We sell outdoor and hobby goods, and want a first telescope for families, for the moon, birds and landscapes. We need a small refractor telescope complete with its own folding tripod.

1. It is sold as a 50 mm telescope. The front lens must be 50 mm clear, and light from at least 48 mm of it must reach the eye, with our eyepiece or a bought one.
2. Magnification is 15 to 20 times with the eyepiece supplied. It also accepts standard 1.25 inch (31.75 mm) eyepieces with barrels up to 28 mm long.
3. The image is upright and not mirrored, and the user can look in comfortably when the telescope points upward.
4. It focuses from 5 m to infinity with finger effort, and stays where it is left.
5. It aims all round the compass and from the horizon to 60 degrees up, and holds its aim. A beginner needs help to find the target.
6. At full height the tripod's mounting face stands at least 1,150 mm above the ground, for a standing adult.
7. Each leg, drawn out and locked, holds 45 N along its length. The set stays upright on a 5 degree slope at any height setting.
8. The mounting screw is 1/4-20 UNC and stands 4 to 5.5 mm proud. The tripod also carries a camera of 1.3 kg, level or turned on its side.
9. Tripod and telescope, taken apart, each fit our bag, 500 mm long inside. Together they weigh no more than 1.3 kg.
10. It is used outdoors in dry weather, with dew, from -10 to +40 °C.
11. We expect 60,000 a year at a works cost of 20 euros or less.

# The design

**What the numbers ask for**

Two things pull against each other: a standing adult's height and a 500 mm bag. The camera, not the telescope, sets the tripod's load. I take 15 N on the platform for 1.3 kg. With about 7 N of tripod, each leg sees 22 / 3 / cos 21.5° = 8 N along its length. The 45 N in the brief is a hand leaning on the head, and that sizes legs and locks.

**Fifty millimetres of light in a short tube**

I choose a bought doublet of 360 mm focal length. With a 20 mm eyepiece it gives 360 / 20 = 18 times. A 500 mm lens would show less colour, but the telescope grows from 321 to about 460 mm, and a 20 mm eyepiece would give 25 times. The eyepiece is a Kellner: one single lens and one cemented pair, the cheapest type with a usable field.

For the upright image I compare a 90 degree mirror with a 45 degree roof prism. The mirror is cheaper and easier on the neck near the zenith, but it swaps left and right, which rules it out for land use. The prism's roof must stay bare to reflect, so it lies dry in V-seats and is glued only by its ground sides.

Focusing on 5 m needs 360² / (5,000 - 360) = 28 mm more extension than a far view. A bought eyepiece whose focal plane is at its shoulder focuses 16 mm further in than ours. The drawtube therefore moves 58.5 mm: 55 in and 3.5 out from its reference position, with the far focus 32 mm in. A helical focuser would turn the diagonal with it, so I use a rack under the tube. An 11-tooth pinion of module 0.7 moves it π × 0.7 × 11 = 24 mm a turn. A leaf spring presses the shaft into its saddles, and that friction holds the focus.

The drawtube's mouth can limit the light. At far focus it stands 184 mm ahead of the focal plane with our eyepiece, and 200 mm ahead with a bought one whose focal plane is at its shoulder. A mouth of 12.6 mm radius would do for ours, but with the bought one it would pass only 2 × 12.6 × 360 / 200 = 45 mm of the lens. I make the radius 13.6 mm, which passes 2 × 13.6 × 360 / 200 = 49 mm, and with ours the whole lens. I end the tube 14 mm short of its rack to get this.

For finding the target, a lit dot would need a battery. I use a finder with lenses of 82 and 42 mm, about 2 times, with a crosshair. It tips about an O-ring, and three thumbscrews hold it.

**Height out of a bag**

Two leg sections that fold into 500 mm reach only about 1,050 mm. Three would reach the 1,150 mm from a fold of about 455 mm. Four reach 1,298 mm from about 444 mm, so a tall adult stoops less and the bag keeps room for padding. They cost three more locks, and I accept that.

The tubes are 20, 16.2, 12.4 and 8.6 mm across with 1 mm walls, in aluminium 6063-T6. A lengthwise groove keys each in the next, so a leg cannot twist. The centre tube uses the top leg's section and the sliding column the second's, so four extrusion dies serve six tubes. In the leaning case, if the ground gives only a vertical push, the thinnest tube sees 45 × tan 21.5° = 17.7 N across it, 263 mm below its collar. With a section modulus of about 34 mm³, that is 17.7 × 263 / 34 = 137 MPa, against a yield of about 170. That leaves little to spare, and the sum omits the leg's own bowing, which sets the foot further out and raises the stress. With the bowing I estimate about 200 MPa, so the last tube would yield in this case. It needs a wall of about 1.5 mm, to be confirmed on the bowed leg.

Twist collars would be slimmer, but a beginner cannot see whether they are tight. I use a cam lever on a rubber pad. Open, the pad has about 0.2 mm to spare. Shut, the cam leaves 3.5 mm for a 5 mm pad and stands 15 degrees past its high point, so it stays shut. Half bushes on each inner tube guide it and stop it at the collar.

Three braces run to a collar that slides on the centre tube. With the legs at 21.5 degrees the braces stand about 5 degrees past level and butt on the collar, so the legs cannot fold by themselves.

**A head that does not drop the telescope**

A ball head is compact, but one loosened knob frees every direction. I separate pan and tilt. Twisting the handle closes a slit eye on a 12 mm axle. The camera's centre lies about 80 mm above that axle, so 60 degrees of tilt asks for 15 × 80 × sin 60° = 1,040 N·mm. At a friction of 0.2 the pinch is 1,040 / (2 × 0.2 × 6) = 430 N, well within a hand's twist on an M6 bolt. The platform hinges 90 degrees sideways for an upright camera and carries a small level. Two rubber strips keep the load from swivelling on its screw.

**Materials and processes at 60,000 a year**

The price decides here: most of our own pieces that are not tubes are moulded, and nothing moulded is turned or tapped. Hub, caps, collars, post, pan body, tilt arm, drawtube and finder bracket carry the highest loads, so they are PA6-GF30, cored to even walls with pockets for standard nuts. Levers and bushes slide and are acetal. Platform, mounting block, optical housings, knobs and handle are ABS, with 0.5 degrees or more of draft on most walls. Lens rings are cemented, which saves unscrewing cores. Tubes are extruded, sawn, drilled and anodised; the main tube is painted black inside and out. Braces and spring are stamped. Pinion shaft, thumbscrews and mounting screw are cold formed, so their blanks have no deep undercuts; the pinion's teeth are then hobbed. Pads and strips are cut from rubber sheet.

Cold also shapes the lens cell. From 20 to -10 °C its ribs close by about 26 × 8×10⁻⁵ × 30 = 0.06 mm, and they start 0.12 mm clear of the glass.

I buy lenses, prism, reticle, level, standard screws, nuts, washers, pins, rivets, inserts, the clip and the O-ring.

**Order of assembly**

Column and post go through the hub first, then bushes, centre tube, lock pad, brace collar and end plug. Each leg is built as a unit, screwed into its fork and riveted to its brace. Pan body, tilt arm, handle and platform follow. On the telescope, block and finder bracket are screwed on while the tube is open at both ends, for their nuts lie inside. Then come baffle, focuser, objective, finder, diagonal and eyepiece. The telescope goes on the platform last.

**Check against the brief**

1. Lens 50 mm clear: met only at the nominal size, with nothing in hand. A lens cell or retaining ring moulded small misses it, so both bores must be opened by their moulding tolerance. Light passed: met with our eyepiece, which gets the whole lens, and with a bought one whose focal plane is at its shoulder. The drawtube then stands 16 mm further in and passes 49 mm. An eyepiece that focuses 4 mm further in still brings this down to 48 mm, so the light is to be checked with several bought ones. If one falls short, the drawtube's mouth must be set further back.
2. Met: 18 times, and a socket 31 mm deep with a 31.85 mm bore.
3. Image met: the roof prism sets it upright and unmirrored. Comfort is to be tested: with the telescope 60 degrees up, the user still looks 15 degrees upward.
4. Range met: about 4 m to infinity. Nearer than about 6 m the tube has left its trim screw and runs on its ribs alone, with a little more play. Effort and holding are to be tested.
5. Compass met; 60 degrees up met with the column raised, missed with it down. Down, the handle meets hub, leg or knob at an estimated 36 to 58 degrees over about three quarters of the compass. At 60 degrees the handle's end hangs 148 × sin 76° = 144 mm below the tilt axle, and the hub's top lies 18 mm below it. Raising the column 144 - 18 = 126 mm therefore keeps the handle above them all, and the column has 231 mm. I keep the low head for steadiness at lower angles, so the instructions tell the user to raise the column 130 mm and lock it for high targets. The buyer is still to be asked whether that will do; if not, the handle must be set at another angle. This is to be tried all round the compass. Holding is to be tested. Help with finding the target: met by the finder.
6. Met: 1,298 mm.
7. To be tested, once the last leg tube has its thicker wall. I estimate 100 N a lock, and 53 N at the worst tolerances with new rubber. What is lost as the rubber takes a set must be worked out; if less than 45 N is left, the cam needs more throw. Three legs at 45 N mean about 140 N on the head, and the column's lock must be tested at that too. I estimate that the set tips at 7 degrees in its worst setting, with short legs and the column up.
8. Screw met: 4.8 mm above the platform, and 4.5 mm above the rubber strips before they are squeezed. Carrying 1.3 kg both ways is to be tested.
9. Length met: 444 mm and 321 mm, the telescope with its diagonal off and its drawtube in. The handle stands out sideways and is screwed out for a narrow bag. Mass: the design figure is 1.0 kg and my sum of the pieces nearer 1.17 kg. Both are within 1.3 kg, to be weighed.
10. To be tested. Nothing is sealed, so rain will get in.
11. Not costed, so the 20 euros aren't shown: bought parts, material, moulding, assembly and tools at 60,000 a year have to be added up before release. The shared tube sections, moulded parts, cemented rings and standard fasteners serve the price; the fourth leg section works against it.

design.py (build123d, millimetres) builds the pieces and their assembly, and ends with product, the parts list, where each made piece names the folder of its shop programs. Its other words: bodies: what moves as one, the first standing still; joins: how the copies of a body hold; joints: a tree, each at 0 in the pose drawn; stops: copies that meet at the end of a range; loops: pins that close a linkage; couples: gears, screws, belts and cables; order: each copy with the way it comes from, and how far; show: about six seconds of the product at work; carries: the load of its use; yearly: how many are made in a year; spec: the ratings, loads, sizes and flows of such a product. Part 1 of 3:

FILE: design.py
"""Portable 50 mm f/7.2 refractor with finder and 45 degree erecting diagonal, on a four-section tripod with pan head."""
from math import asin, atan2, copysign, cos, degrees, radians, sin, sqrt, tan

from build123d import *


DRAFT = 0.6
SLOPE = tan(radians(DRAFT))
LAND, GRIP_FIT = 2, 0.035  # the straight band of a moulded seat, and how tight it is a side
CRUSH = 0.15  # a spigot's ribs stand this far out, and the tube shaves them to its bore

# Legs. Places are measured down the leg from its hinge; x points outward.
LEG_ANGLES = (90, 210, 330)
SPLAY, FOLDED, HINGE_R, LEG_L = 21.5, 2, 24, 364
TUBE_R = (10, 8.1, 6.2, 4.3)  # inner tubes
TUBE_WALL = 1
GROOVE_AT, GROOVE_DEEP = 11, 1.5  # keeps nested tubes from turning
TUBE_TOP = (11, 34, 46, 58)
COLLAR_TOP = (270, 299, 325, 348)  # the last is the foot's top
COLLAR_R, LIP, FOOT_SEAT = (12.8, 11.3, 9.8), 3, 9
COLLAR_H = [b - a for a, b in zip(COLLAR_TOP, COLLAR_TOP[1:])]
LOCK_AT = [top + h / 2 for top, h in zip(COLLAR_TOP, COLLAR_H)]
TUBE_END = [top - LIP for top in COLLAR_TOP[1:]] + [COLLAR_TOP[3] + FOOT_SEAT]
PAD_D, PAD_T, PAD_SQUEEZE = 7.5, 5, 0.6  # rubber of 90 Shore A; the cam squeezes it further from behind
CAM_R, CAM_THROW, CAM_PAST, LEVER_OPEN = 2.65, 1.65, 15, 110
PIN_D, PIN_L, PIN_OUT, PIN_BOSS_R, WINDOW_H, WINDOW_FLOOR, LEDGE = 2, 20, 7.7, 4.5, 10, 4.5, 1.6
SHIM_L, SHIM_T, SHIM_EDGE, PEG_AT, PEG_D = 40, 0.75, 2.3, 6, 3
LEG_TRAVEL = [end - top - SHIM_L for end, top in zip(TUBE_END, TUBE_TOP[1:])]
CAP_R, CAP_END, LUG_R, FORK_IN, FORK_OUT, FORK_THICK = 11.2, 20.5, 9, 6.5, 10, 11.7
CAP_SPIGOT_R, CAP_SPIGOT_BORE_R, CAP_SPIGOT_END = 8.75, 6.6, 33  # reaches 22 into the top tube
HINGE_D, HINGE_NUT_Y, NUT_SIDES = 4.1, 8, (-1, 1, -1)  # an M4 screw draws each fork on its leg, to a drag of 0.4 N m; the nut lies inside the thick cheek
CROSS_PIN_D, CROSS_PIN_L, CAP_PIN_AT, COLLAR_PIN_Z, HUB_PIN_Z = 2.5, 5, 16, 7, 7.5  # pins in the tubes' grooves
RING_H, RING_R = 9, 12.2  # the top collar's neck, which carries the brace
BRACE_L, BRACE_W, BRACE_T, BRACE_WEB, BRACE_END, BRACE_CUT = 92.2, 11, 0.8, 4.6, 3.4, 4.5
BRACE_PIN_R, BRACE_PIN_AT, BRACE_ROUND, RIVET_D = 15, 264, 3, 2.5
LUG_HALF, BRACE_LUG_Z = BRACE_W / 2 - BRACE_T - 0.25, LOCK_AT[0] - BRACE_PIN_AT
HUB_Z = LEG_L * cos(radians(SPLAY))


def brace_pose(splay):
    """Height of the brace collar and rise of the braces in degrees at this splay of the legs."""
    s, c = sin(radians(splay)), cos(radians(splay))
    run = HINGE_R + BRACE_PIN_AT * s - BRACE_PIN_R * c - BRACE_PIN_R
    rise = copysign(sqrt(BRACE_L**2 - run**2), splay - SPLAY + 1)
    return HUB_Z - BRACE_PIN_AT * c - BRACE_PIN_R * s - rise, degrees(atan2(rise, run))


SLIDER_Z, BRACE_RISE = brace_pose(SPLAY)

# Hub and column, measured from the leg hinges.
HUB_ANGLE, NECK_TOP, SLEEVE_END, CENTRE_END, COLUMN_END = LEG_ANGLES[1], 14, -18, -272, -260
CENTRE_TOP = NECK_TOP - LIP
COLUMN_TRAVEL = CENTRE_TOP - COLUMN_END - SHIM_L
# The column lock is behind the right leg. Its screw presses a rubber pad; 1.6 further in, the knob meets the boss before the tube can dent
COLUMN_PAD_R, DISC_D, DISC_T, COLUMN_NUT_R, COLUMN_BOSS_R, COLUMN_BOLT_L = 6.4, 7, 1, 13.9, 19.3, 20
COLUMN_TIP_R = COLUMN_PAD_R + PAD_T + DISC_T
POST_D, POST_COLLAR, POST_FLUTES = 11, 9, 14
POST_PIN_AT, POST_PIN_L = 9, 16

# Head, measured from the tilt axis: x toward the eyepiece, y toward the tilt arm.
AZIMUTH, ALTITUDE, LOWEST, HIGHEST = 36, 20, -70, 85
TILT_Z = HUB_Z + 32
PAN_H, PAN_R, AXLE_D, SHOULDER_Y, AXLE_END, KEY_W = 8.5, 9.5, 12, 10, 26.5, 5
PAN_SEAT, PINCH_X, PINCH_Y, PINCH_NUT = 3.9, -10, -15, 3.4
ARM_Y, ARM_HALF, EYE_R, FLIP_Z, EAR_R, EAR_T = 24.5, 8.5, 11.5, 33, 5.5, 4.5
KNUCKLE = (-16.5, 13)
EAR_BOSS = 6  # stands the side-tilt knob off, behind the telescope's block
EAR_GAP = 0.3  # the side-tilt nut slides in the front ear and presses the knuckle on the rear one
HANDLE_DROP, HANDLE_UP, HANDLE_L, HANDLE_NUT, HANDLE_HEAD, HANDLE_BOLT_L = 16, 12, 135, -5.3, 55, 80
GRIP_R, GRIP_WIDEST, GRIP_GROOVES = 10.1, HANDLE_L - 4, 4
PLATE_TOP, PLATE_REAR, PLATE_SIDE, MOUNT_X = 7, 23.5, -24, 3.5
WHEEL_Z, WHEEL_H, CLIP_Z, CLIP_SLOT, STUD_PROUD = -6.5, 9, 10.9, 0.75, 4.8
STRIP_L, STRIP_W, STRIP_R, STRIP_T, STRIP_Y, STRIP_SQUEEZE = 35, 6, 1.5, 1.5, 10.5, 0.3  # rubber strips keep the block from swivelling
VIAL_AT, VIAL_D, VIAL_L, VIAL_DISH = (5.5, -20.1, 0.5), 6, 17, (26, 9)
KNOB_NECK, WING_H, M4_HOLE = 10, 6.5, 4.3
KNOB_HEAD = KNOB_NECK + 1.5

# Telescope, measured along its axis from above the tilt axis, toward the eyepiece.
AXIS_Z = 77
MAIN_R, MAIN_WALL, MAIN_REAR = 27.5, 1, 56.5
CELL_X, CELL_SEAT, BEAD_END, CELL_L, SHIELD_L = -94, 10, 27, 38, 57
MAIN_FRONT = CELL_X - CELL_SEAT
LENS_Z, LENS_R, APERTURE, RETAINER_Z = 12, 26, 50, 20.4
BAFFLE_X, BAFFLE_R, BAFFLE_T, SKIRT_L, SKIRT_SLITS = -30, 21, 1.2, 16, 8
SKIRT_R = (MAIN_R - MAIN_WALL - 0.4, MAIN_R - MAIN_WALL + 0.4)
BLOCK_L, BLOCK_W, BLOCK_SCREWS, INSERT_L = 52, 28, 18, 8
BLOCK_Z = FLIP_Z + PLATE_TOP - AXIS_Z
BODY_L, BODY_R, SPIGOT_L, BODY_SCREW_X, TRIM_X = 67.5, 17.5, 16, -10.5, 34
BODY_SCREWS, KEEL_END = (0, 120, 240), BODY_L - 7.5
DRAW_X, DRAW_R, HOLDER_L, HOLDER_FLOOR, HOLDER_SCREW = 179, 14.5, 19, 1, 11
DRAW_L, MOUTH_R, RACK_L = 82, 13.6, 96  # the tube ends short of its rack, so that its mouth passes the light of 49 mm of the objective even to an eyepiece that focuses at its shoulder
GUIDE_R = DRAW_R + 0.1
MODULE, TEETH, RACK_W, PINION_X, PINION_Z = 0.7, 11, 6.5, 95, -21
PITCH_R = MODULE * TEETH / 2
PITCH = radians(360) * PITCH_R / TEETH
RACK_IN, RACK_OUT = DRAW_X - MAIN_REAR - BODY_L, 3.5
STOP_W, STOP_GAP = 3, 4.5  # the lug on the rack's front end butts on the pinion's teeth, this far ahead of its axis
SHAFT_D, SHAFT_HALF, KNURL_L, KNOB_R, KNOB_W, KNOB_Y, DISH_R = 5, 27, 8, 15.5, 12, 32, 13
BOX_L, BOX_W, COVER_H, SADDLE_PLAY = 32, 18, 5, 0.15
THRUST_Y, THRUST_T = RACK_W / 2 + 0.25, 1.4  # two ribs in the cover take the pinion's end thrust
LEAF_T, LEAF_PRELOAD, LEAF_WINDOW, LEAF_SPAN, LEAF_ROOM = 0.4, 0.35, (20, 13), 21, 0.5  # presses with 35 N; the cover catches it before it takes a set
BOX_Z = PINION_Z - SHAFT_D / 2 + LEAF_PRELOAD
COVER_HOLE_D = 2.4
COVER_SCREWS = [(x, y) for x in (-13, 13) for y in (-5.8, 5.8)]
PRISM_X, BEND, FACE, HOUSING_W, HOUSING_TOP, HOUSING_FOOT, PORT_R = 225, 45, 12.5, 34, 23, -24.5, 11.2
DIAGONAL_ROLL = 8
PRISM_FACE, PRISM_W, PRISM_TOP = 3.9, 16, 9  # Schmidt roof prism of 15 mm aperture
NOSE_D, BARREL_D = 24.5, 31.75  # 0.965 inch and 1.25 inch eyepiece standards
NOSE_L, SOCKET_DEEP, BARREL_L = 17, 31, 22
NOSE_STOP = PRISM_X - FACE - DRAW_X - HOLDER_L
SOCKET_L, SOCKET_R, SOCKET_SCREW, EYEPIECE_TOP = 37.5, 20.7, 33.5, 21
STOP_Z, FIELD_FOCUS, EYE_GAP = -16, 5.2, 15.4  # Kellner eyepiece of f 20: its focal plane from the shoulder, and the air before each lens
BACK_FOCUS, GLASS_INDEX, FLINT_VERTEX = 354.8, 1.517, LENS_Z - 0.55
PRISM_PATH = (2 + 2 * sqrt(2)) * PRISM_FACE / tan(radians(BEND / 2))
# The drawtube goes 32 in for a far view, or 48 with an eyepiece whose focal plane is at its shoulder; it has 55.
INFINITY = PRISM_X - 2 * PRISM_FACE + PRISM_PATH / GLASS_INDEX + FACE + SOCKET_L + STOP_Z - (CELL_X - FLINT_VERTEX + BACK_FOCUS)
FINDER_ROLL, FINDER_Z, FINDER_X, FINDER_L, FINDER_R = 37, 72, -31, 121, 10.4
RING_X, RING_L, FINDER_SCREW_X, FOOT_X, FOOT_SCREW_X, FOOT_SCREWS = 30, 24, 50, (25, 48), 34.5, (-16, 16)
THUMB_L, THUMB_HEAD_D, THUMB_HEAD_H = 10, 5.5, 5.5
BAND_R, INSERT_D = 15.5, 4  # thumbscrews and trim screw run in M3 heat-set inserts

CUT = Mode.SUBTRACT


def turned(*profile, on=Plane.XY):
    """The outline of (radius, height) points, revolved about the plane's normal."""
    with BuildPart() as part:
        with BuildSketch(Plane.XZ):
            Polygon(*profile, align=None)
        revolve(axis=Axis.Z)
    return on.location * part.part


def rod(d, start, end, d_end=None):
    """A cylinder or cone between two points."""
    run = Vector(end) - Vector(start)
    plane = Plane(start, z_dir=run)
    return Solid.make_cone(d / 2, d_end / 2, run.length, plane) if d_end else Solid.make_cylinder(d / 2, run.length, plane)


def drafted(sketch, widest, *ends, on=Plane.XY, angle=DRAFT):
    """The sketch at the level widest, drawn with draft to each end."""
    with BuildPart() as part:
        for end in ends:
            way = Vector(0, 0, copysign(1, end - widest))
            with BuildPart():
                extrude(Pos(0, 0, widest) * sketch, abs(end - widest), dir=way)
                if angle:
                    draft([f for f in faces() if abs(f.normal_at().Z) < 0.5], Plane((0, 0, widest), z_dir=way), angle)
    return on.location * part.part


def press_seat(sketch, start, end, way):
    """A press seat: a straight band at start, then draft to end. way is 1 for a spigot and -1 for a socket."""
    band = start + copysign(LAND, end - start)
    return drafted(sketch, start, band, angle=0) + drafted(sketch, band, end, angle=way * 0.8)


def outline(*points, r=0):
    with BuildSketch() as sketch:
        Polygon(*points, align=None)
        if r:
            fillet(sketch.vertices(), r)
    return sketch.sketch if sketch.face().normal_at().Z > 0 else outline(*points[::-1], r=r)


def disc(d):
    with BuildSketch() as sketch:
        Circle(d / 2)
    return sketch.sketch


def oblong(x0, x1, y0, y1, r=0):
    return outline((x0, y0), (x1, y0), (x1, y1), (x0, y1), r=r)


def polar(r, angle):
    return r * cos(radians(angle)), r * sin(radians(angle))


def hole(at, along, d, depth):
    return dict(at=tuple(at), along=tuple(along), d=d, depth=depth)


def radial(x, r, angle, d, depth, z=0):
    """A hole toward an axis along x, at an angle from the top toward -y."""
    up, side = polar(1, angle)
    return hole((x, -r * side, z + r * up), (0, side, -up), d, depth)


def drilled(blank, holes):
    with BuildPart() as part:
        add(blank)
        for h in holes:
            at, along = Vector(h["at"]), Vector(h["along"])
            add(rod(h["d"], at - along, at + along * h["depth"]), mode=CUT)
    return part.part


# ---------------------------------------------------------------- legs

def section(r):
    """The grooved round outline that tubes, seats and spigots share."""
    with BuildSketch() as sketch:
        Circle(r)
        with Locations((-GROOVE_AT, 0)):
            Circle(GROOVE_AT + GROOVE_DEEP - r, mode=CUT)
    return sketch.sketch


def grooved_tube(r, length):
    with BuildPart() as tube:
        with BuildSketch():
            add(section(r))
            add(section(r - TUBE_WALL), mode=CUT)
        extrude(amount=-length)
    return tube.part


def peg_holes(r, z):
    return [hole((0, side * r, z), (0, -side, 0), PEG_D, 2.8) for side in (1, -1)]


def cross_pin_holes(r, z, depth=CROSS_PIN_L):
    return [hole((-r, 0, z), (1, 0, 0), CROSS_PIN_D, depth)]


def straight_ribs(crest, back, root, tip, angles=(0, 120, 240)):
    """Narrow ribs along z whose crests have no draft, so that they keep a tube from rocking."""
    wide = 0.2 + SLOPE * abs(tip - root)
    rib = drafted(outline((-wide, root), (wide, root), (0.2, tip), (-0.2, tip)), crest, back, on=Plane.YZ, angle=0)
    return [Rot(0, 0, a) * rib for a in angles]


def tube_seat(r, floor, mouth):
    return press_seat(section(r - GRIP_FIT), floor, mouth, -1) - straight_ribs(r, r + 1, floor, mouth)


def leg_holes(k):
    r, lock = TUBE_R[k], TUBE_TOP[k] - LOCK_AT[min(k, 2)]
    top = peg_holes(r, -PEG_AT) if k else cross_pin_holes(r, TUBE_TOP[0] - CAP_PIN_AT)
    return top + ([hole((r, 0, lock), (-1, 0, 0), PAD_D + 0.5, 6), *cross_pin_holes(r, lock + COLLAR_PIN_Z)] if k < 3 else [])


def make_leg_tube(k):
    return drilled(grooved_tube(TUBE_R[k], TUBE_END[k] - TUBE_TOP[k]), leg_holes(k))


COLUMN_L, CENTRE_L = NECK_TOP - COLUMN_END, CENTRE_TOP - CENTRE_END
POST_HOLES = [hole((0, TUBE_R[1], -POST_PIN_AT), (0, -1, 0), CROSS_PIN_D, 2 * TUBE_R[1] + 1.5)]
COLUMN_HOLES = peg_holes(TUBE_R[1], PEG_AT - COLUMN_L) + POST_HOLES
CENTRE_HOLES = [hole((-TUBE_R[0], 0, -CENTRE_TOP), (1, 0, 0), PAD_D + 0.5, 6.5), *cross_pin_holes(TUBE_R[0], HUB_PIN_Z - CENTRE_TOP)]


def make_column():
    return drilled(grooved_tube(TUBE_R[1], COLUMN_L), COLUMN_HOLES)


def make_centre_tube():
    return drilled(grooved_tube(TUBE_R[0], CENTRE_L), CENTRE_HOLES)


def make_shim(k):
    """Half bush pegged to an inner tube's end: it guides the tube and stops at the collar's lip."""
    r = TUBE_R[k + 1]
    with BuildPart() as shim:
        with BuildSketch(Plane.XY.offset(PEG_AT)):
            Circle(r + SHIM_T)
            Circle(r, mode=CUT)
            add(oblong(SHIM_EDGE - r, r - SHIM_EDGE, 0, 2 * r), mode=Mode.INTERSECT)
        extrude(amount=-SHIM_L)
        add(rod(PEG_D - 0.1, (0, r + 0.2, 0), (0, r - TUBE_WALL, 0)))
    return shim.part


def brace_lug():
    with BuildPart() as lug:
        add(drafted(oblong(-20, -8, -LUG_HALF, LUG_HALF), BRACE_LUG_Z - 3, BRACE_LUG_Z + 3))
        with BuildSketch(Plane.XZ):
            with Locations((2 - BRACE_PIN_R, BRACE_LUG_Z)):
                SlotCenterToCenter(4, 5.8)
            with Locations((-BRACE_PIN_R, BRACE_LUG_Z)):
                Circle(RIVET_D / 2 + 0.1, mode=CUT)
        extrude(amount=BRACE_W, both=True, mode=Mode.INTERSECT)
    return lug.part


def make_lock_collar(k):
    """Its origin is on the pad's axis. The tube sits on the lip; the cam works in the window between two pin lugs."""
    r, half, pin = TUBE_R[k], COLLAR_H[k] / 2, TUBE_R[k + 1] + PIN_OUT
    outer = COLLAR_R[k]
    lean = degrees(atan2(sqrt(pin**2 - (outer - PIN_BOSS_R) ** 2), outer - PIN_BOSS_R))
    with BuildSketch() as plan:
        with BuildLine():
            back = CenterArc((0, 0), outer, lean, 360 - lean - degrees(asin(PIN_BOSS_R / outer)))
            boss = CenterArc((pin, 0), PIN_BOSS_R, -90, 90 + lean)
            Line(boss @ 1, back @ 0)
            Line(back @ 1, boss @ 0)
        make_face()
    with BuildPart() as collar:
        add(drafted(plan.sketch, 0, half, -half, angle=1))
        chamfer(collar.edges().group_by(Axis.Z)[0] + collar.edges().group_by(Axis.Z)[-1], 0.6)
        if k == 0:
            add(rod(2 * RING_R, (0, 0, half - 1), (0, 0, half + RING_H), 2 * RING_R - 0.4))
            add(brace_lug())
            add(drafted(section(r + 0.5), half + RING_H, half, angle=1), mode=CUT)
        add(tube_seat(r, LIP - half, half), mode=CUT)
        add(rod(CROSS_PIN_D, (0, 0, COLLAR_PIN_Z), (-outer, 0, COLLAR_PIN_Z)), mode=CUT)
        add(drafted(section(TUBE_R[k + 1] + 0.15), -half, LIP - half), mode=CUT)
        for end in (half, -half):
            add(rod(2.8, (pin - 2.6, 3.6, end), (pin - 2.6, 3.6, copysign(WINDOW_H / 2 + 2, end)), 2.6), mode=CUT)
            add(Pos(pin, 0, 0) * press_seat(disc(PIN_D), copysign(WINDOW_H / 2 - 0.1, end), end, -1), mode=CUT)
        add(drafted(oblong(-outer, outer, -WINDOW_H / 2 - 0.1, WINDOW_H / 2 + 0.1), pin + PIN_BOSS_R, pin - WINDOW_FLOOR, on=Plane.YZ), mode=CUT)
        add(drafted(oblong(PAD_D / 2 + 0.2, 5.5, -6, 6), pin - WINDOW_FLOOR, pin - LEDGE, on=Plane.YZ))  # stops the open lever beside the pad
        add(rod(PAD_D + 0.2, (pin, 0, 0), (0, 0, 0)), mode=CUT)
    return collar.part


def make_lever(k):
    """Its origin is on the pin. Shut, the cam stands past its high point and the paddle lies on the collar; open, the heel stops it."""
    inner, half, axis = COLLAR_R[k] + 0.03, COLLAR_H[k] / 2 - 1.5, Vector(-TUBE_R[k + 1] - PIN_OUT, 0)
    heel_r, back = PIN_BOSS_R + 0.3, (axis + polar(inner + 2.1, -52), Vector(polar(PIN_BOSS_R - 0.1, -48)))
    heel = [Vector(-LEDGE, y).rotate(Axis.Z, -LEVER_OPEN) for y in (sqrt(heel_r**2 - LEDGE**2), 0)]
    with BuildSketch() as paddle:
        with Locations(axis):
            Circle(inner + 2.4)
            Circle(inner, mode=CUT)
            add(outline((0, 0), polar(40, -36), polar(40, -88)), mode=Mode.INTERSECT)
            add(outline(polar(inner, -88), polar(inner + 2.4, -88), polar(inner + 6, -114), polar(inner + 3.8, -118)))  # the flared lip for a finger
    with BuildSketch() as neck:
        with Locations(polar(CAM_THROW, 180 - CAM_PAST)):
            Circle(CAM_R)
        Circle(CAM_R - 0.3)
        add(outline((0, 0), (-1.5, -2.4), axis + polar(inner + 0.4, -32), axis + polar(inner + 0.4, -42), *back, polar(PIN_BOSS_R - 0.1, -24), *heel))
    with BuildPart() as lever:
        add(drafted(paddle.sketch, 0, half, -half))
        fillet(lever.edges().filter_by(GeomType.LINE).filter_by(lambda e: e.length < 3 and abs(e.center().Z) > half - 0.1), 4)
        add(drafted(neck.sketch, 0, WINDOW_H / 2 - 0.2, 0.2 - WINDOW_H / 2))
        for z in (-2.6, 0, 2.6):
            add(rod(1.3, back[0] + (0, 0.15, z), back[1] + (-0.4, 0, z)))
        add(rod(PIN_D + 0.2, (0, 0, half), (0, 0, -half)), mode=CUT)
    return lever.part


def make_pad():
    with BuildPart() as pad:
        with BuildSketch():
            Circle(PAD_D / 2)
        extrude(amount=PAD_T)
    return pad.part


def make_thrust_disc():
    with BuildPart() as plate:
        with BuildSketch():
            Circle(DISC_D / 2)
        extrude(amount=DISC_T)
    return plate.part


def make_foot():
    """Pushed on the last tube with adhesive, since the section is drawn out by it."""
    sole = Plane((0, 0, COLLAR_TOP[3] - LEG_L), z_dir=(sin(radians(SPLAY)), 0, cos(radians(SPLAY))))
    with BuildPart() as foot:
        add(rod(16, (0, 0, 0), (0, 0, -22), 15.5))
        split(bisect_by=sole)
        fillet(foot.edges().filter_by(GeomType.LINE, reverse=True).sort_by(Axis.Z)[0], 3.5)
        add(press_seat(section(TUBE_R[3] - 0.3), -FOOT_SEAT, 0, -1), mode=CUT)
    return foot.part


CAP_HOLES = cross_pin_holes(CAP_R, -CAP_PIN_AT)

def leg_cap_blank():
    """Its origin is on the hinge. The hollow tongue turns in the hub's fork, and the top tube sits between socket and spigot."""
    floor = -TUBE_TOP[0]
    with BuildSketch() as spigot:
        Circle(CAP_SPIGOT_R)
        Circle(CAP_SPIGOT_BORE_R, mode=CUT)
        add(oblong(-CAP_R, 0, -3, 3), mode=CUT)
    with BuildSketch() as hollow:
        Circle(CAP_SPIGOT_BORE_R - 0.1)
        Rectangle(2 * CAP_R, 8, mode=Mode.INTERSECT)
    with BuildSketch() as lug:
        Circle(LUG_R + 0.3)
        add(outline((-15, -LUG_R - 0.3), (0, -LUG_R - 0.3), (0, 0), (15, 0), (15, 15), (-15, 15)))
    with BuildPart() as cap:
        add(rod(2 * CAP_R + 0.4, (0, 0, -CAP_END), (0, 0, CAP_R - 0.6), 2 * CAP_R - 0.3))
        with BuildSketch(Plane.XZ):
            Circle(CAP_R - 0.3)
            add(outline((0.3 - CAP_R, 0), (-12, -CAP_END), (12, -CAP_END), (CAP_R - 0.3, 0)))
        extrude(amount=15, both=True, mode=Mode.INTERSECT)
        for side in (1, -1):
            cheek = Plane((0, side * FORK_IN, 0), x_dir=(1, 0, 0), z_dir=(0, -1, side * -SLOPE))
            extrude(cheek * lug.sketch, -side * 8, mode=CUT)
        add(tube_seat(TUBE_R[0], floor, -CAP_END), mode=CUT)
        add(drafted(spigot.sketch, floor, -CAP_SPIGOT_END, angle=1))
        add(straight_ribs(TUBE_R[0] - TUBE_WALL + CRUSH, CAP_SPIGOT_R - 1, floor, -CAP_SPIGOT_END))
        add(drafted(hollow.sketch, floor, 6.5), mode=CUT)
        add(rod(HINGE_D, (0, -15, 0), (0, 15, 0)), mode=CUT)
    return cap.part


def make_leg_cap():
    return drilled(leg_cap_blank(), CAP_HOLES)


SLIDER_HOLES = [hole(Vector(BRACE_PIN_R, -4.6, 0).rotate(Axis.Z, a), (*polar(1, a + 90), 0), RIVET_D + 0.2, 10.5) for a in (0, 120, 240)]


def brace_collar_blank():
    """The end of each brace's web butts on a lug just past level, which locks the legs open. The bore's key runs in the tube's groove."""
    tip = Vector(BRACE_CUT, BRACE_WEB).rotate(Axis.Z, BRACE_RISE)
    face = BRACE_PIN_R + tip.X
    with BuildPart() as lug:
        add(drafted(oblong(8, face + SLOPE * tip.Y, -LUG_HALF, LUG_HALF), 0, 15, -BRACE_END))
        with BuildSketch(Plane.XZ):
            add(outline((5, -BRACE_END), (face - 2, -BRACE_END), (face + 1, -0.4), (face + 1, 5.5), (11, 14), (5, 14)))
        extrude(amount=6, both=True, mode=Mode.INTERSECT)
        add(drafted(oblong(12.2, face - 2.2, -2.2, 2.2), -BRACE_END, 6.5), mode=CUT)
    with BuildPart() as collar:
        add(turned((0, -BRACE_END), (12, -BRACE_END), (12.1, 0), (11.9, 15), (0, 15)))
        with PolarLocations(0, 3):
            add(lug.part)
        add(drafted(section(TUBE_R[0] + 0.12), 0, 15, -BRACE_END, angle=-DRAFT), mode=CUT)
    return collar.part


def make_brace_collar():
    return drilled(brace_collar_blank(), SLIDER_HOLES)


def make_brace():
    """A channel, web up; its origin is on the inner rivet."""
    half = BRACE_W / 2
    with BuildPart() as brace:
        with BuildSketch(Plane.YZ.offset(-BRACE_END)):
            add(oblong(-half, half, -12, BRACE_WEB, r=2 * BRACE_T))
            add(oblong(BRACE_T - half, half - BRACE_T, -15, BRACE_WEB - BRACE_T, r=BRACE_T), mode=CUT)
        extrude(amount=BRACE_L + 2 * BRACE_END)
        with BuildSketch(Plane.XZ):
            add(oblong(-BRACE_END, BRACE_L + BRACE_END, -BRACE_END, BRACE_WEB - 2 * BRACE_T, r=BRACE_ROUND))
            add(oblong(BRACE_CUT, BRACE_L - BRACE_CUT, 0, BRACE_WEB + 1))
            with Locations((0, 0), (BRACE_L, 0)):
                Circle(RIVET_D / 2 + 0.05, mode=CUT)
        extrude(amount=BRACE_W, both=True, mode=Mode.INTERSECT)
    return brace.part


def make_end_plug():
    """Soft, and half a millimetre larger than the bore."""
    with BuildPart() as plug:
        add(turned((0, -2.5), (9.8, -2.5), (10.6, -1.7), (10.6, 0), (0, 0)))
        add(press_seat(section(TUBE_R[0] - TUBE_WALL + 0.25), 0, 8, 1))
        add(drafted(section(TUBE_R[0] - 2.6), 8, 0), mode=CUT)
    return plug.part


# Each fork's frame in the hub: x outward, z from the thick cheek toward the screw's head.
FORKS = [Rot(0, 0, a - HUB_ANGLE) * Pos(HINGE_R, 0, 0) * Rot(90 * side, 0, 0) for a, side in zip(LEG_ANGLES, NUT_SIDES)]
HUB_HOLES = [hole((fork * Pos(0, 0, FORK_OUT)).position, fork.z_axis.direction * -1, HINGE_D, FORK_OUT + HINGE_NUT_Y + 1.5) for fork in FORKS]
HUB_HOLES += cross_pin_holes(14, HUB_PIN_Z, 7.5)


def hub_blank():
    with BuildSketch() as star:
        for a, side in zip(LEG_ANGLES, NUT_SIDES):
            add(oblong(0, HINGE_R + LUG_R + 1, -side * FORK_OUT, side * FORK_THICK), rotation=a - HUB_ANGLE)
        fillet(star.vertices().sort_by_distance((0, 0, 0))[:3], 15)
        with PolarLocations(0, 3):
            add(oblong(12.7, 40, -FORK_IN, FORK_IN, r=1), mode=CUT)
    with BuildPart() as corners:
        with BuildSketch(Plane.XZ):
            add(oblong(HINGE_R, 40, -12, 12))
            with Locations((HINGE_R, 0)):
                Circle(LUG_R, mode=CUT)
        extrude(amount=12, both=True)
    with BuildPart() as hub:
        add(drafted(star.sketch, 0, LUG_R, -LUG_R))
        with PolarLocations(0, 3):
            add(corners.part, mode=CUT)
        for a, side, core in zip(LEG_ANGLES, NUT_SIDES, (12.5, 9.5, 9.5)):
            with Locations(Rot(0, 0, a - HUB_ANGLE)):  # the nut's slot and a coring pocket, open below
                add(drafted(oblong(HINGE_R - 3.7, HINGE_R + 3.7, side * (HINGE_NUT_Y - 0.1), side * (HINGE_NUT_Y + 2.6)), -LUG_R, 4.2), mode=CUT)
                add(drafted(oblong(core, HINGE_R - 5.5, side * (HINGE_NUT_Y + 0.2), side * (HINGE_NUT_Y + 2.2), r=0.6), -LUG_R, 6), mode=CUT)
        add(drafted(oblong(-COLUMN_BOSS_R, -11, -3, 3), LUG_R, 6), mode=CUT)  # room to drill for the cross pin
        add(turned((0, SLEEVE_END), (11.9, SLEEVE_END), (12, -LUG_R), (12.6, 0), (12.45, NECK_TOP - 0.8), (11.6, NECK_TOP), (0, NECK_TOP)))
        with Locations(Rot(0, 0, 180)):  # boss of the column lock, and the slot for its pad and nut
            add(drafted(oblong(11, COLUMN_BOSS_R, -5.8, 5.8, r=1.5), 0, 6, -LUG_R))
            add(drafted(oblong(COLUMN_PAD_R, COLUMN_NUT_R + 3.4, -3.85, 3.85), SLEEVE_END, 4.2), mode=CUT)
            add(rod(M4_HOLE, (COLUMN_NUT_R, 0, 0), (COLUMN_BOSS_R, 0, 0)), mode=CUT)
        add(tube_seat(TUBE_R[0], CENTRE_TOP, SLEEVE_END), mode=CUT)
        add(drafted(section(TUBE_R[1] + 0.15), NECK_TOP, CENTRE_TOP), mode=CUT)
    return hub.part


def make_hub():
    return drilled(hub_blank(), HUB_HOLES)


# ---------------------------------------------------------------- head

PAN_PLAY, PAN_WASHER = 0.25, (POST_D + 0.3, 19, 0.5)
POST_TOP = TILT_Z - HUB_Z - NECK_TOP + PAN_SEAT + PAN_PLAY


def post_blank():
    """Ribbed collar on the column's top, with the post that the head pans on."""
    with BuildSketch() as ribbed:
        Circle(11.5)
        with PolarLocations(11.9, POST_FLUTES):
            Circle(1.5, mode=CUT)
    with BuildPart() as post:
        add(drafted(ribbed.sketch, 0, POST_COLLAR))
        add(rod(POST_D, (0, 0, POST_COLLAR), (0, 0, POST_TOP), POST_D - 0.28))
        add(press_seat(section(TUBE_R[1] - TUBE_WALL + GRIP_FIT), 0, -16, 1))
        add(straight_ribs(TUBE_R[1] - TUBE_WALL + CRUSH, TUBE_R[1] - 2, 0, -16))
        add(drafted(section(TUBE_R[1] - 2.6), -16, POST_COLLAR - 3), mode=CUT)
        with PolarLocations(8, POST_FLUTES // 2, 180):
            add(rod(2.9, (0, 0, POST_COLLAR), (0, 0, 2), 2.7), mode=CUT)
        add(rod(3.55, (0, 0, POST_TOP), (0, 0, POST_COLLAR - 1), 3.25), mode=CUT)
    return post.part


def make_post():
    return drilled(post_blank(), POST_HOLES)


def make_pan_washer():
    return make_washer(*PAN_WASHER)


def hex_pocket(across, mouth, floor, on):
    with BuildSketch() as sketch:
        RegularPolygon(across / 2 + 0.17, 6, major_radius=False)
    return drafted(sketch.sketch, mouth, floor, on=on)


def make_pan_body():
    """A slit collar that the wing knob pinches on the post; it carries the tilt axle and its stop key."""
    with BuildPart() as body:
        add(turned((0, -PAN_H), (PAN_R - 0.1, -PAN_H), (PAN_R, 0), (PAN_R - 0.1, PAN_H), (0, PAN_H)))
        fillet(body.edges().sort_by(Axis.Z)[-1], 1.2)
        add(turned((0, 0), (PAN_H - 0.1, 0), (PAN_H - 0.1, SHOULDER_Y), (AXLE_D / 2 + 0.16, SHOULDER_Y), (AXLE_D / 2 - 0.01, AXLE_END), (0, AXLE_END), on=Plane.ZX))
        add(drafted(oblong(-KEY_W / 2, KEY_W / 2, SHOULDER_Y - 1, SHOULDER_Y + 4), -AXLE_D / 2 + 1, 0.5 - PAN_H, angle=0))
        add(turned((0, PINCH_Y), (4.6, PINCH_Y), (5.6, PINCH_Y + 6), (5.6, 8.5), (0, 8.5), on=Plane.ZX.shift_origin((PINCH_X, 0, 0))))
        add(turned((0, -PAN_H), (POST_D / 2 + 0.04, -PAN_H), (POST_D / 2 - 0.095, PAN_SEAT), (7.65, PAN_SEAT), (7.7, PAN_H), (0, PAN_H)), mode=CUT)
        add(drafted(oblong(-20, 0, -0.85, 0.85), -PAN_H, 0), mode=CUT)
        add(drafted(oblong(-20, 0, -0.85, 0.85), PAN_H, 0), mode=CUT)
        add(rod(M4_HOLE, (PINCH_X, PINCH_Y, 0), (PINCH_X, 10, 0)), mode=CUT)
        add(hex_pocket(7, 10, PINCH_NUT, Plane.ZX.shift_origin((PINCH_X, 0, 0))), mode=CUT)
        add(rod(2.7, (5, 6.9, -PAN_H), (5, 6.9, 3.5), 2.4), mode=CUT)
        add(rod(3.2, (0, 8, 0), (0, AXLE_END + 1, 0), 3.6), mode=CUT)
    return body.part


HANDLE = Rot(0, HANDLE_DROP, 0) * Pos(0, ARM_Y, HANDLE_UP)
ARM_HOLES = [hole((HANDLE * Pos(EYE_R, 0, 0)).position, HANDLE.x_axis.direction * -1, 6.4, 26)]


def ear_pocket():
    """The side-tilt nut's slot in the front ear, open toward the knuckle."""
    slot = drafted(oblong(KNUCKLE[0] - 3.7, KNUCKLE[0] + 1, FLIP_Z - 3.77, FLIP_Z + 3.77), -9, 5, on=Plane.XZ.offset(-ARM_Y))
    return slot & Pos(0, ARM_Y, FLIP_Z) * drafted(outline((-4.3, 0), (10, -24.5), (10, 24.5)), -30, 0, on=Plane.YZ, angle=0)


def tilt_arm_blank():
    """A slit eye that the handle draws shut on the axle, and two ears for the platform's hinge."""
    front, rear, seat = KNUCKLE[0] - EAR_GAP - EAR_T, KNUCKLE[1] + EAR_T, FLIP_Z - EAR_R
    side, lean = Plane.XZ.offset(-ARM_Y), Rot(0, 0, -HANDLE_DROP)  # on this plane, levels count toward the pan body
    with BuildSketch() as shape:
        Circle(EYE_R)
        add(outline(polar(EYE_R, 203), (0, 0), polar(EYE_R, -HANDLE_DROP), (lean * Pos(EYE_R, 21)).position, (rear, 20), (rear, FLIP_Z + 7), (rear - EAR_T, FLIP_Z + 7),
                    (rear - EAR_T, seat), (front + EAR_T, seat), (front + EAR_T, FLIP_Z + 7), (front, FLIP_Z + 7), (front, 20)))
    slit = lean * outline((-0.85, 0), (0.85, 0), (0.85, 17.5), (16, 17.5), (16, 19.2), (-0.85, 19.2))
    pockets = [outline((-9.3, -3.6), (-8.2, 4.9), (-12.5, 4.9), (-12.5, 18.7), (-3.2, 18.7), (-3.2, 21.6), (8.5, 21.6), (7.6, 27.5), (-23.8, 19.6), (-22.8, 15.4), r=0.6),
               outline((3.3, 8.2), (9, 5.8), (9, 15.7), (3.3, 15.7), r=0.8)]
    with BuildPart() as arm:
        add(drafted(shape.sketch, 0, ARM_HALF, -ARM_HALF, on=side))
        with BuildSketch(Plane.YZ):
            add(oblong(ARM_Y - 10, ARM_Y + 10, seat, FLIP_Z + 9))
            with Locations((ARM_Y, FLIP_Z)):
                Circle(EAR_R, mode=CUT)
            add(outline((ARM_Y - 5.7, seat), (ARM_Y + ARM_HALF, seat), (ARM_Y + EAR_R - 0.1, FLIP_Z), (ARM_Y - EAR_R + 0.1, FLIP_Z)), mode=CUT)
        extrude(amount=30, both=True, mode=CUT)
        add(rod(2 * EAR_R - 0.4, (front + 1, ARM_Y, FLIP_Z), (front - 3.5, ARM_Y, FLIP_Z), 10))
        add(rod(2 * EAR_R - 0.4, (rear - 1, ARM_Y, FLIP_Z), (rear + EAR_BOSS, ARM_Y, FLIP_Z), 10))
        add(rod(2 * PAN_H, (0, SHOULDER_Y + 0.1, 0), (0, ARM_Y - ARM_HALF, 0), 2 * PAN_H + 0.4))
        add(turned((0, SHOULDER_Y), (AXLE_D / 2 + 0.2, SHOULDER_Y), (AXLE_D / 2 + 0.03, AXLE_END - 0.1), (7.65, AXLE_END - 0.1), (7.75, 34), (0, 34), on=Plane.ZX), mode=CUT)
        swing = (HIGHEST - LOWEST) / 2
        notch = Rot(0, 0, LOWEST + swing) * Pos(0, KEY_W / 2 / sin(radians(swing))) * outline((0, 0), polar(25, -90 - swing), (0, -25), polar(25, -90 + swing))
        add(drafted(notch, ARM_Y - SHOULDER_Y, ARM_Y - SHOULDER_Y - 4.3, on=side), mode=CUT)
        add(drafted(slit, 15, 0, on=side), mode=CUT)
        add(drafted(slit, -15, 0, on=side), mode=CUT)
        for pocket in pockets:
            add(drafted(lean * pocket, ARM_HALF, 2.5 - ARM_HALF, on=side), mode=CUT)
        add(drafted(lean * oblong(HANDLE_NUT - 5.6, HANDLE_NUT + 0.12, HANDLE_UP - 5.25, HANDLE_UP + 5.25), ARM_HALF + 1, -6, on=side), mode=CUT)
        add(rod(M4_HOLE, (front - 5, ARM_Y, FLIP_Z), (rear + EAR_BOSS, ARM_Y, FLIP_Z)), mode=CUT)
        add(ear_pocket(), mode=CUT)
    return arm.part


def make_tilt_arm():
    return drilled(tilt_arm_blank(), ARM_HOLES)


def strip_outline(room=0):
    return oblong(-STRIP_L / 2 - room, STRIP_L / 2 + room, -STRIP_W / 2 - room, STRIP_W / 2 + room, r=STRIP_R + room)


def make_grip_strip():
    with BuildPart() as strip:
        extrude(strip_outline(), STRIP_T)
    return strip.part


def make_platform():
    """Its origin is level with the side-tilt hinge. The knuckle's flats stop it level and upright."""
    front, far, edge = KNUCKLE[0], ARM_Y - EAR_R - 0.5, ARM_Y + EAR_R
    x, y, z = VIAL_AT
    with BuildSketch() as plate:
        with BuildLine():
            Polyline((front, far), (PLATE_REAR, far), (PLATE_REAR, PLATE_SIDE), (front, PLATE_SIDE), (front, PLATE_SIDE + 3))
            SagittaArc((front, PLATE_SIDE + 3), (front, far), 4)
        make_face()
    with BuildSketch() as plan:
        add(plate.sketch)
        add(oblong(*KNUCKLE, far, edge))
        fillet(plan.vertices().group_by(Axis.Y)[0], 1.5)
    with BuildSketch() as room:
        add(oblong(front + 1.5, PLATE_REAR - 2.3, PLATE_SIDE + 2.3, far - 1, r=1))
        add(oblong(front + 2.5, KNUCKLE[1] - 2.5, far - 3, ARM_Y - 3.5), mode=Mode.ADD)
        add(oblong(x - VIAL_L / 2 - 2, x + VIAL_L / 2 + 2, PLATE_SIDE, y + VIAL_D / 2 + 2), mode=CUT)
        with Locations((MOUNT_X, 0)):
            Circle(7, mode=CUT)
            Rectangle(60, 2, mode=CUT)
    with BuildPart() as platform:
        add(drafted(plan.sketch, 0, PLATE_TOP, -EAR_R))
        with BuildSketch(Plane.YZ):
            add(oblong(ARM_Y, edge + 1, -EAR_R - 1, 0))
            with Locations((ARM_Y, 0)):
                Circle(EAR_R - 0.05, mode=CUT)
        extrude(amount=30, both=True, mode=CUT)
        for pocket in room.faces():
            add(drafted(pocket, -EAR_R, PLATE_TOP - 4), mode=CUT)
        add(rod(13, (MOUNT_X, 0, -EAR_R), (MOUNT_X, 0, WHEEL_Z), 12.5))
        add(rod(6.8, (MOUNT_X, 0, WHEEL_Z), (MOUNT_X, 0, PLATE_TOP), 6.5), mode=CUT)
        add(drafted(oblong(MOUNT_X - 5.8, MOUNT_X + 13, -5.8, 5.8, r=5.5), PLATE_TOP, WHEEL_Z + CLIP_Z - 0.3), mode=CUT)  # room for the clip
        with Locations((MOUNT_X, STRIP_Y, 0), (MOUNT_X, -STRIP_Y, 0)):
            add(drafted(strip_outline(0.4), PLATE_TOP, PLATE_TOP - STRIP_T + STRIP_SQUEEZE), mode=CUT)
        with BuildSketch(Plane.XZ.offset(-PLATE_SIDE)):
            with Locations((x, z)):
                SlotOverall(*VIAL_DISH)
        extrude(amount=-0.8, mode=CUT)
        add(rod(VIAL_D + 0.2, (x - VIAL_L / 2 - 0.1, y, z), (x + VIAL_L / 2 + 0.1, y, z)), mode=CUT)
        with Locations((x, y - 3, z)):
            Box(VIAL_L + 0.2, 6, VIAL_D + 0.2, mode=CUT)
        add(rod(M4_HOLE, (front - 1, ARM_Y, 0), (KNUCKLE[1] + 1, ARM_Y, 0)), mode=CUT)
    return platform.part


def make_wing_knob():
    """Moulded on the head of an M4 hexagon bolt; its origin is on the bearing face."""
    with BuildSketch() as wing:
        with BuildLine():
            SagittaArc((-12, 1.5), (12, 1.5), 3.7)
            SagittaArc((12, -1.5), (-12, -1.5), 3.7)
            Line((12, 1.5), (12, -1.5))
            Line((-12, 1.5), (-12, -1.5))
        make_face()
        fillet(wing.vertices(), 1.2)
    with BuildPart() as knob:
        add(drafted(wing.sketch, KNOB_NECK, KNOB_NECK + WING_H))
        fillet(knob.edges().group_by(Axis.Z)[-1], 0.9)
        add(rod(9, (0, 0, 0), (0, 0, KNOB_NECK), 9.4))
        for x in (-7.2, 7.2):
            add(rod(3.6, (x, 0, KNOB_NECK), (x, 0, KNOB_NECK + WING_H - 2), 3.4), mode=CUT)
        add(Pos(0, 0, KNOB_HEAD) * make_bolt(4, COLUMN_BOLT_L), mode=CUT)
    return knob.part


def make_handle():
    """A hollow, grooved grip, moulded on the head of an M6 hexagon bolt; its origin is on the bearing face."""
    with BuildPart() as handle:
        with BuildSketch(Plane.XZ) as half:
            Polygon((0, 0), (5, 0), (5.4, 38), (9.2, 62), (GRIP_R, GRIP_WIDEST), (10, HANDLE_L), (7.8, HANDLE_L), (7, 66), (5.5, HANDLE_HEAD + 6.5), (0, HANDLE_HEAD + 6.5), align=None)
            fillet(half.vertices().filter_by(lambda v: abs(v.X - 5.4) < 0.01 or abs(v.X - 9.2) < 0.01), 40)
            fillet(half.vertices().group_by(Axis.Y)[-1].sort_by(Axis.X)[-1], 1.8)
        revolve(axis=Axis.Z)
        with PolarLocations(GRIP_R, GRIP_GROOVES, 45):
            add(rod(3, (0, 0, 50), (0, 0, HANDLE_L - 10), 1.4), mode=CUT)
        add(Pos(0, 0, HANDLE_HEAD) * make_bolt(6, HANDLE_BOLT_L), mode=CUT)
    return handle.part


STUD_TIP = PLATE_TOP - WHEEL_Z + STUD_PROUD
STUD_D, STUD_PITCH, STUD_THREAD, STUD_HEAD, STUD_AF = 6.35, 1.27, 6, (-6, -3), 9  # 1/4-20 UNC tripod screw; the standard limits how far it stands proud
STUD_SHANK, CLIP_GROOVE = 6, 5  # for a DIN 6799 clip of size 5


def make_mounting_screw():
    with BuildPart() as screw:
        add(rod(STUD_SHANK, (0, 0, STUD_HEAD[1]), (0, 0, STUD_TIP)))
        add(rod(STUD_D, (0, 0, STUD_TIP - STUD_THREAD), (0, 0, STUD_TIP)))
        add(Pos(0, 0, CLIP_Z) * make_washer(CLIP_GROOVE, 8, CLIP_SLOT), mode=CUT)
        with BuildSketch(Plane.XY.offset(STUD_HEAD[0])):
            RegularPolygon(STUD_AF / 2, 6, major_radius=False)
        extrude(amount=STUD_HEAD[1] - STUD_HEAD[0])
    return screw.part


def make_wheel():
    with BuildSketch() as rim:
        Circle(14)
        with PolarLocations(16.2, 6):
            Circle(3.6, mode=CUT)
    with BuildPart() as wheel:
        add(drafted(rim.sketch, -WHEEL_H, -1))
        add(turned((7.2, -WHEEL_H), (10.8, -WHEEL_H), (10.7, -3.2), (7.3, -3.2)), mode=CUT)
        add(rod(13, (0, 0, -1), (0, 0, 0), 12.5))
        add(make_mounting_screw(), mode=CUT)
    return wheel.part


# ---------------------------------------------------------------- telescope

MAIN_HOLES = ([radial(MAIN_REAR + BODY_SCREW_X, MAIN_R, a, 3.1, 3) for a in BODY_SCREWS]
              + [radial(FOOT_SCREW_X, MAIN_R, FINDER_ROLL + a, 3.4, 3) for a in FOOT_SCREWS]
              + [radial(MOUNT_X + side * BLOCK_SCREWS, MAIN_R, 180, 3.4, 3) for side in (-1, 1)])


def make_main_tube():
    with BuildPart() as tube:
        with BuildSketch(Plane.YZ.offset(MAIN_FRONT)):
            Circle(MAIN_R)
            Circle(MAIN_R - MAIN_WALL, mode=CUT)
        extrude(amount=MAIN_REAR - MAIN_FRONT)
    return drilled(tube.part, MAIN_HOLES)


CELL_BORE_R, RETAINER_L = 28.5, 6

def make_cell():
    """z runs toward the sky. Six ribs centre the objective on its shoulder."""
    with BuildPart() as cell:
        add(turned((MAIN_R + 0.26, 0), (30.8, 0), (31.1, BEAD_END - 4), (34.3, BEAD_END - 4), (35, BEAD_END - 3.3), (35, BEAD_END - 0.7), (34.3, BEAD_END), (31.3, BEAD_END),
                   (31.18, CELL_L), (CELL_BORE_R + SLOPE * (CELL_L - LENS_Z), CELL_L), (CELL_BORE_R, LENS_Z), (APERTURE / 2, LENS_Z), (APERTURE / 2, CELL_SEAT), (MAIN_R + 0.15, CELL_SEAT)))
        with PolarLocations(0, 6):
            add(drafted(oblong(LENS_R + 0.12, 29.5, -0.8, 0.8), LENS_Z, LENS_Z + 7))
    return cell.part


def make_dew_shield():
    seat = CELL_L - BEAD_END
    return turned((31.42, 0), (32.5, 0), (33.1, SHIELD_L), (31.8, SHIELD_L), (31.3, seat))


def make_retainer():
    """Pushed down on the objective and cemented there."""
    r = CELL_BORE_R + SLOPE * (RETAINER_Z - LENS_Z) - 0.12
    return turned((APERTURE / 2, 0), (r, 0), (r + SLOPE * RETAINER_L, RETAINER_L), (27.1, RETAINER_L), (27, 1.6), (APERTURE / 2 + 0.5, 1.6))


def make_baffle():
    """Its slit skirt is wider than the tube's bore, and springs against it."""
    root, rim = SKIRT_R
    with BuildPart() as baffle:
        add(turned((BAFFLE_R, 0), (root, 0), (rim, SKIRT_L), (rim - BAFFLE_T, SKIRT_L), (root - BAFFLE_T, BAFFLE_T), (BAFFLE_R, BAFFLE_T)))
        with PolarLocations(root, SKIRT_SLITS, 180 / SKIRT_SLITS):
            add(drafted(oblong(-3, 3, -1, 1), SKIRT_L, BAFFLE_T), mode=CUT)
    return baffle.part


def make_block():
    """Saddle under the tube; its origin is on the 1/4-20 insert, whose flange takes the screw's pull."""
    with BuildPart() as block:
        add(drafted(oblong(-BLOCK_L / 2, BLOCK_L / 2, -BLOCK_W / 2, BLOCK_W / 2, r=1), 0, 15))
        add(drafted(oblong(2.2 - BLOCK_L / 2, BLOCK_L / 2 - 2.2, 2.2 - BLOCK_W / 2, BLOCK_W / 2 - 2.2, r=1), 15, 2.5), mode=CUT)
        add(rod(13.5, (0, 0, 1), (0, 0, 15), 13.1))
        add(press_seat(disc(7.92), 0, INSERT_L - 1, -1), mode=CUT)
        add(rod(10.2, (0, 0, INSERT_L - 1), (0, 0, 15), 10.4), mode=CUT)
        for x in (-BLOCK_SCREWS, BLOCK_SCREWS):
            add(turned((0, 1), (4.6, 1), (4.4, 15), (0, 15), on=Plane((x, 0, 0))))
            add(turned((0, 0), (3.15, 0), (3.1, 3.5), (1.7, 3.5), (1.85, 15), (0, 15), on=Plane((x, 0, 0))), mode=CUT)
        add(rod(2 * MAIN_R, (-30, 0, -BLOCK_Z), (30, 0, -BLOCK_Z)), mode=CUT)
    return block.part


BODY_HOLES = [radial(BODY_SCREW_X, MAIN_R - MAIN_WALL, a, 2.3, 10) for a in BODY_SCREWS] + [radial(TRIM_X, BODY_R + 0.2, 0, INSERT_D, 5)]


def body_bore():
    """The tapered bore, with the channels of the rack and its stop lug."""
    channels = [drafted(oblong(-wide / 2 - 0.85, wide / 2 + 0.85, floor, -10), 0, BODY_L, on=Plane.YZ) for wide, floor in ((RACK_W, PINION_Z + 2.2), (STOP_W, PINION_Z - 0.9))]
    return rod(2 * DRAW_R + 1.85, (0, 0, 0), (BODY_L, 0, 0), 2 * DRAW_R + 0.4) + channels


def focuser_body_blank():
    """Its origin is on the main tube's end. The drawtube runs on three ribs and its rack in the keel; the pinion lies in the box under it."""
    spigot, at = MAIN_R - MAIN_WALL - 0.16, PINION_X - MAIN_REAR
    with BuildPart() as body:
        add(turned((0, -SPIGOT_L), (spigot - 0.17, -SPIGOT_L), (spigot, 0), (MAIN_R + 0.6, 0), (MAIN_R + 0.6, 1.8), (MAIN_R - 0.2, 2.6),
                   (BODY_R + 0.4, 3), (BODY_R - 0.25, BODY_L - 0.8), (BODY_R - 1, BODY_L), (0, BODY_L), on=Plane.YZ))
        add(drafted(oblong(1, KEEL_END, -5.6, 5.6), -10, BOX_Z))
        add(drafted(oblong(at - BOX_L / 2 - 0.15, at + BOX_L / 2 + 0.15, -BOX_W / 2 - 0.15, BOX_W / 2 + 0.15, r=2), -8, BOX_Z))
        for side in (1, -1):
            add(drafted(Pos(0, side * 8) * oblong(1, at - BOX_L / 2 + 2, -0.9, 0.9), -10, BOX_Z + 2))
        add(rod(2 * spigot - 4.6, (-SPIGOT_L, 0, 0), (0, 0, 0), 2 * spigot - 5), mode=CUT)
        add([Rot(a, 0, 0) * drafted(oblong(-2.9, 2.9, 17.9, spigot - 1, r=1), 0, -SPIGOT_L, on=Plane.YZ) for a in BODY_SCREWS])
        add(body_bore(), mode=CUT)
        add([Rot(0, 90, 0) * rib for rib in straight_ribs(GUIDE_R, GUIDE_R + 1.2, BODY_L, 0, (60, 180, 300))])
        add(drafted(oblong(at - LEAF_SPAN / 2, at + LEAF_SPAN / 2, 2 - BOX_W / 2, BOX_W / 2 - 2, r=1), BOX_Z, PINION_Z + 4), mode=CUT)
        with BuildSketch(Plane.XZ):
            with Locations((at, PINION_Z - SADDLE_PLAY / 2 - 3)):
                SlotCenterToCenter(6, SHAFT_D + SADDLE_PLAY, rotation=90)
        extrude(amount=BOX_W, both=True, mode=CUT)
        for x, y in COVER_SCREWS:
            add(rod(1.75, (at + x, y, BOX_Z), (at + x, y, BOX_Z + 6.5)), mode=CUT)
    return body.part


def make_focuser_body():
    return drilled(focuser_body_blank(), BODY_HOLES)


HOLDER_BOSS = 17.5
DRAW_HOLES = [radial(HOLDER_SCREW, HOLDER_BOSS, -90, INSERT_D, 7)]


def drawtube_blank():
    """Its origin is on the holder's shoulder, which stops it going in; the lug on the rack's front end stops it coming out."""
    line, mesh, flank = PINION_Z + PITCH_R, PINION_X - DRAW_X, tan(radians(20))
    tip, root = line - 0.8 * MODULE, line + 1.25 * MODULE
    wide, narrow = PITCH / 4 + 0.8 * MODULE * flank + 0.03, PITCH / 4 - 1.25 * MODULE * flank + 0.03
    with BuildPart() as tube:
        add(turned((0, -DRAW_L), (DRAW_R - 0.3, -DRAW_L), (DRAW_R, 1 - DRAW_L), (DRAW_R, 0), (DRAW_R + 1.5, 0), (DRAW_R + 1.5, 2), (15, 3), (15, HOLDER_L), (0, HOLDER_L), on=Plane.YZ))
        add(drafted(oblong(-RACK_L, -1, -RACK_W / 2, RACK_W / 2), -12, tip))
        with BuildSketch(Plane.XZ):
            with Locations(*[(mesh + n * PITCH, 0) for n in range(-3, 32)]):
                add(outline((-wide, tip), (wide, tip), (narrow, root), (-narrow, root)))
        extrude(amount=RACK_W, both=True, mode=CUT)
        add(drafted(oblong(-RACK_L + 0.1, mesh - RACK_OUT - STOP_GAP, -STOP_W / 2, STOP_W / 2), tip, PINION_Z))
        add(drafted(oblong(-6.5, -1.2, -RACK_W / 2 + 0.1, RACK_W / 2 - 0.1), root, tip - 1.3))
        add(rod(8.5, (HOLDER_SCREW, 13, 0), (HOLDER_SCREW, HOLDER_BOSS, 0), 8))
        add(turned((0, -RACK_L), (DRAW_R - 0.1, -RACK_L), (MOUTH_R, -DRAW_L), (12.7, HOLDER_FLOOR), (NOSE_D / 2 + 0.03, HOLDER_FLOOR), (NOSE_D / 2 + 0.21, HOLDER_L), (0, HOLDER_L), on=Plane.YZ), mode=CUT)
    return tube.part


def make_drawtube():
    return drilled(drawtube_blank(), DRAW_HOLES)


BACKLASH = 0.06


def make_pinion_shaft():
    base, involute = PITCH_R * cos(radians(20)), lambda a: degrees(tan(a) - a)

    def flank(r, side):
        pressure = atan2(sqrt(max(r * r - base * base, 0)), base)
        return polar(r, side * (degrees((PITCH - BACKLASH * 2) / 4 / PITCH_R) + involute(radians(20)) - involute(pressure)))

    root, tip = PITCH_R - 1.25 * MODULE, PITCH_R + MODULE
    with BuildSketch() as tooth:
        with BuildLine():
            for side in (1, -1):
                ThreePointArc(flank(base, side), flank(PITCH_R + 0.1, side), flank(tip, side))
            Line(flank(tip, 1), flank(tip, -1))
            Polyline(flank(base, 1), flank(root - 0.1, 1), flank(root - 0.1, -1), flank(base, -1))
        make_face()
    with BuildPart() as shaft:
        with BuildSketch():
            Circle(root)
            with PolarLocations(0, TEETH):
                add(tooth.sketch)
        extrude(amount=RACK_W / 2, both=True)
        Cylinder(SHAFT_D / 2, 2 * SHAFT_HALF)
    return shaft.part
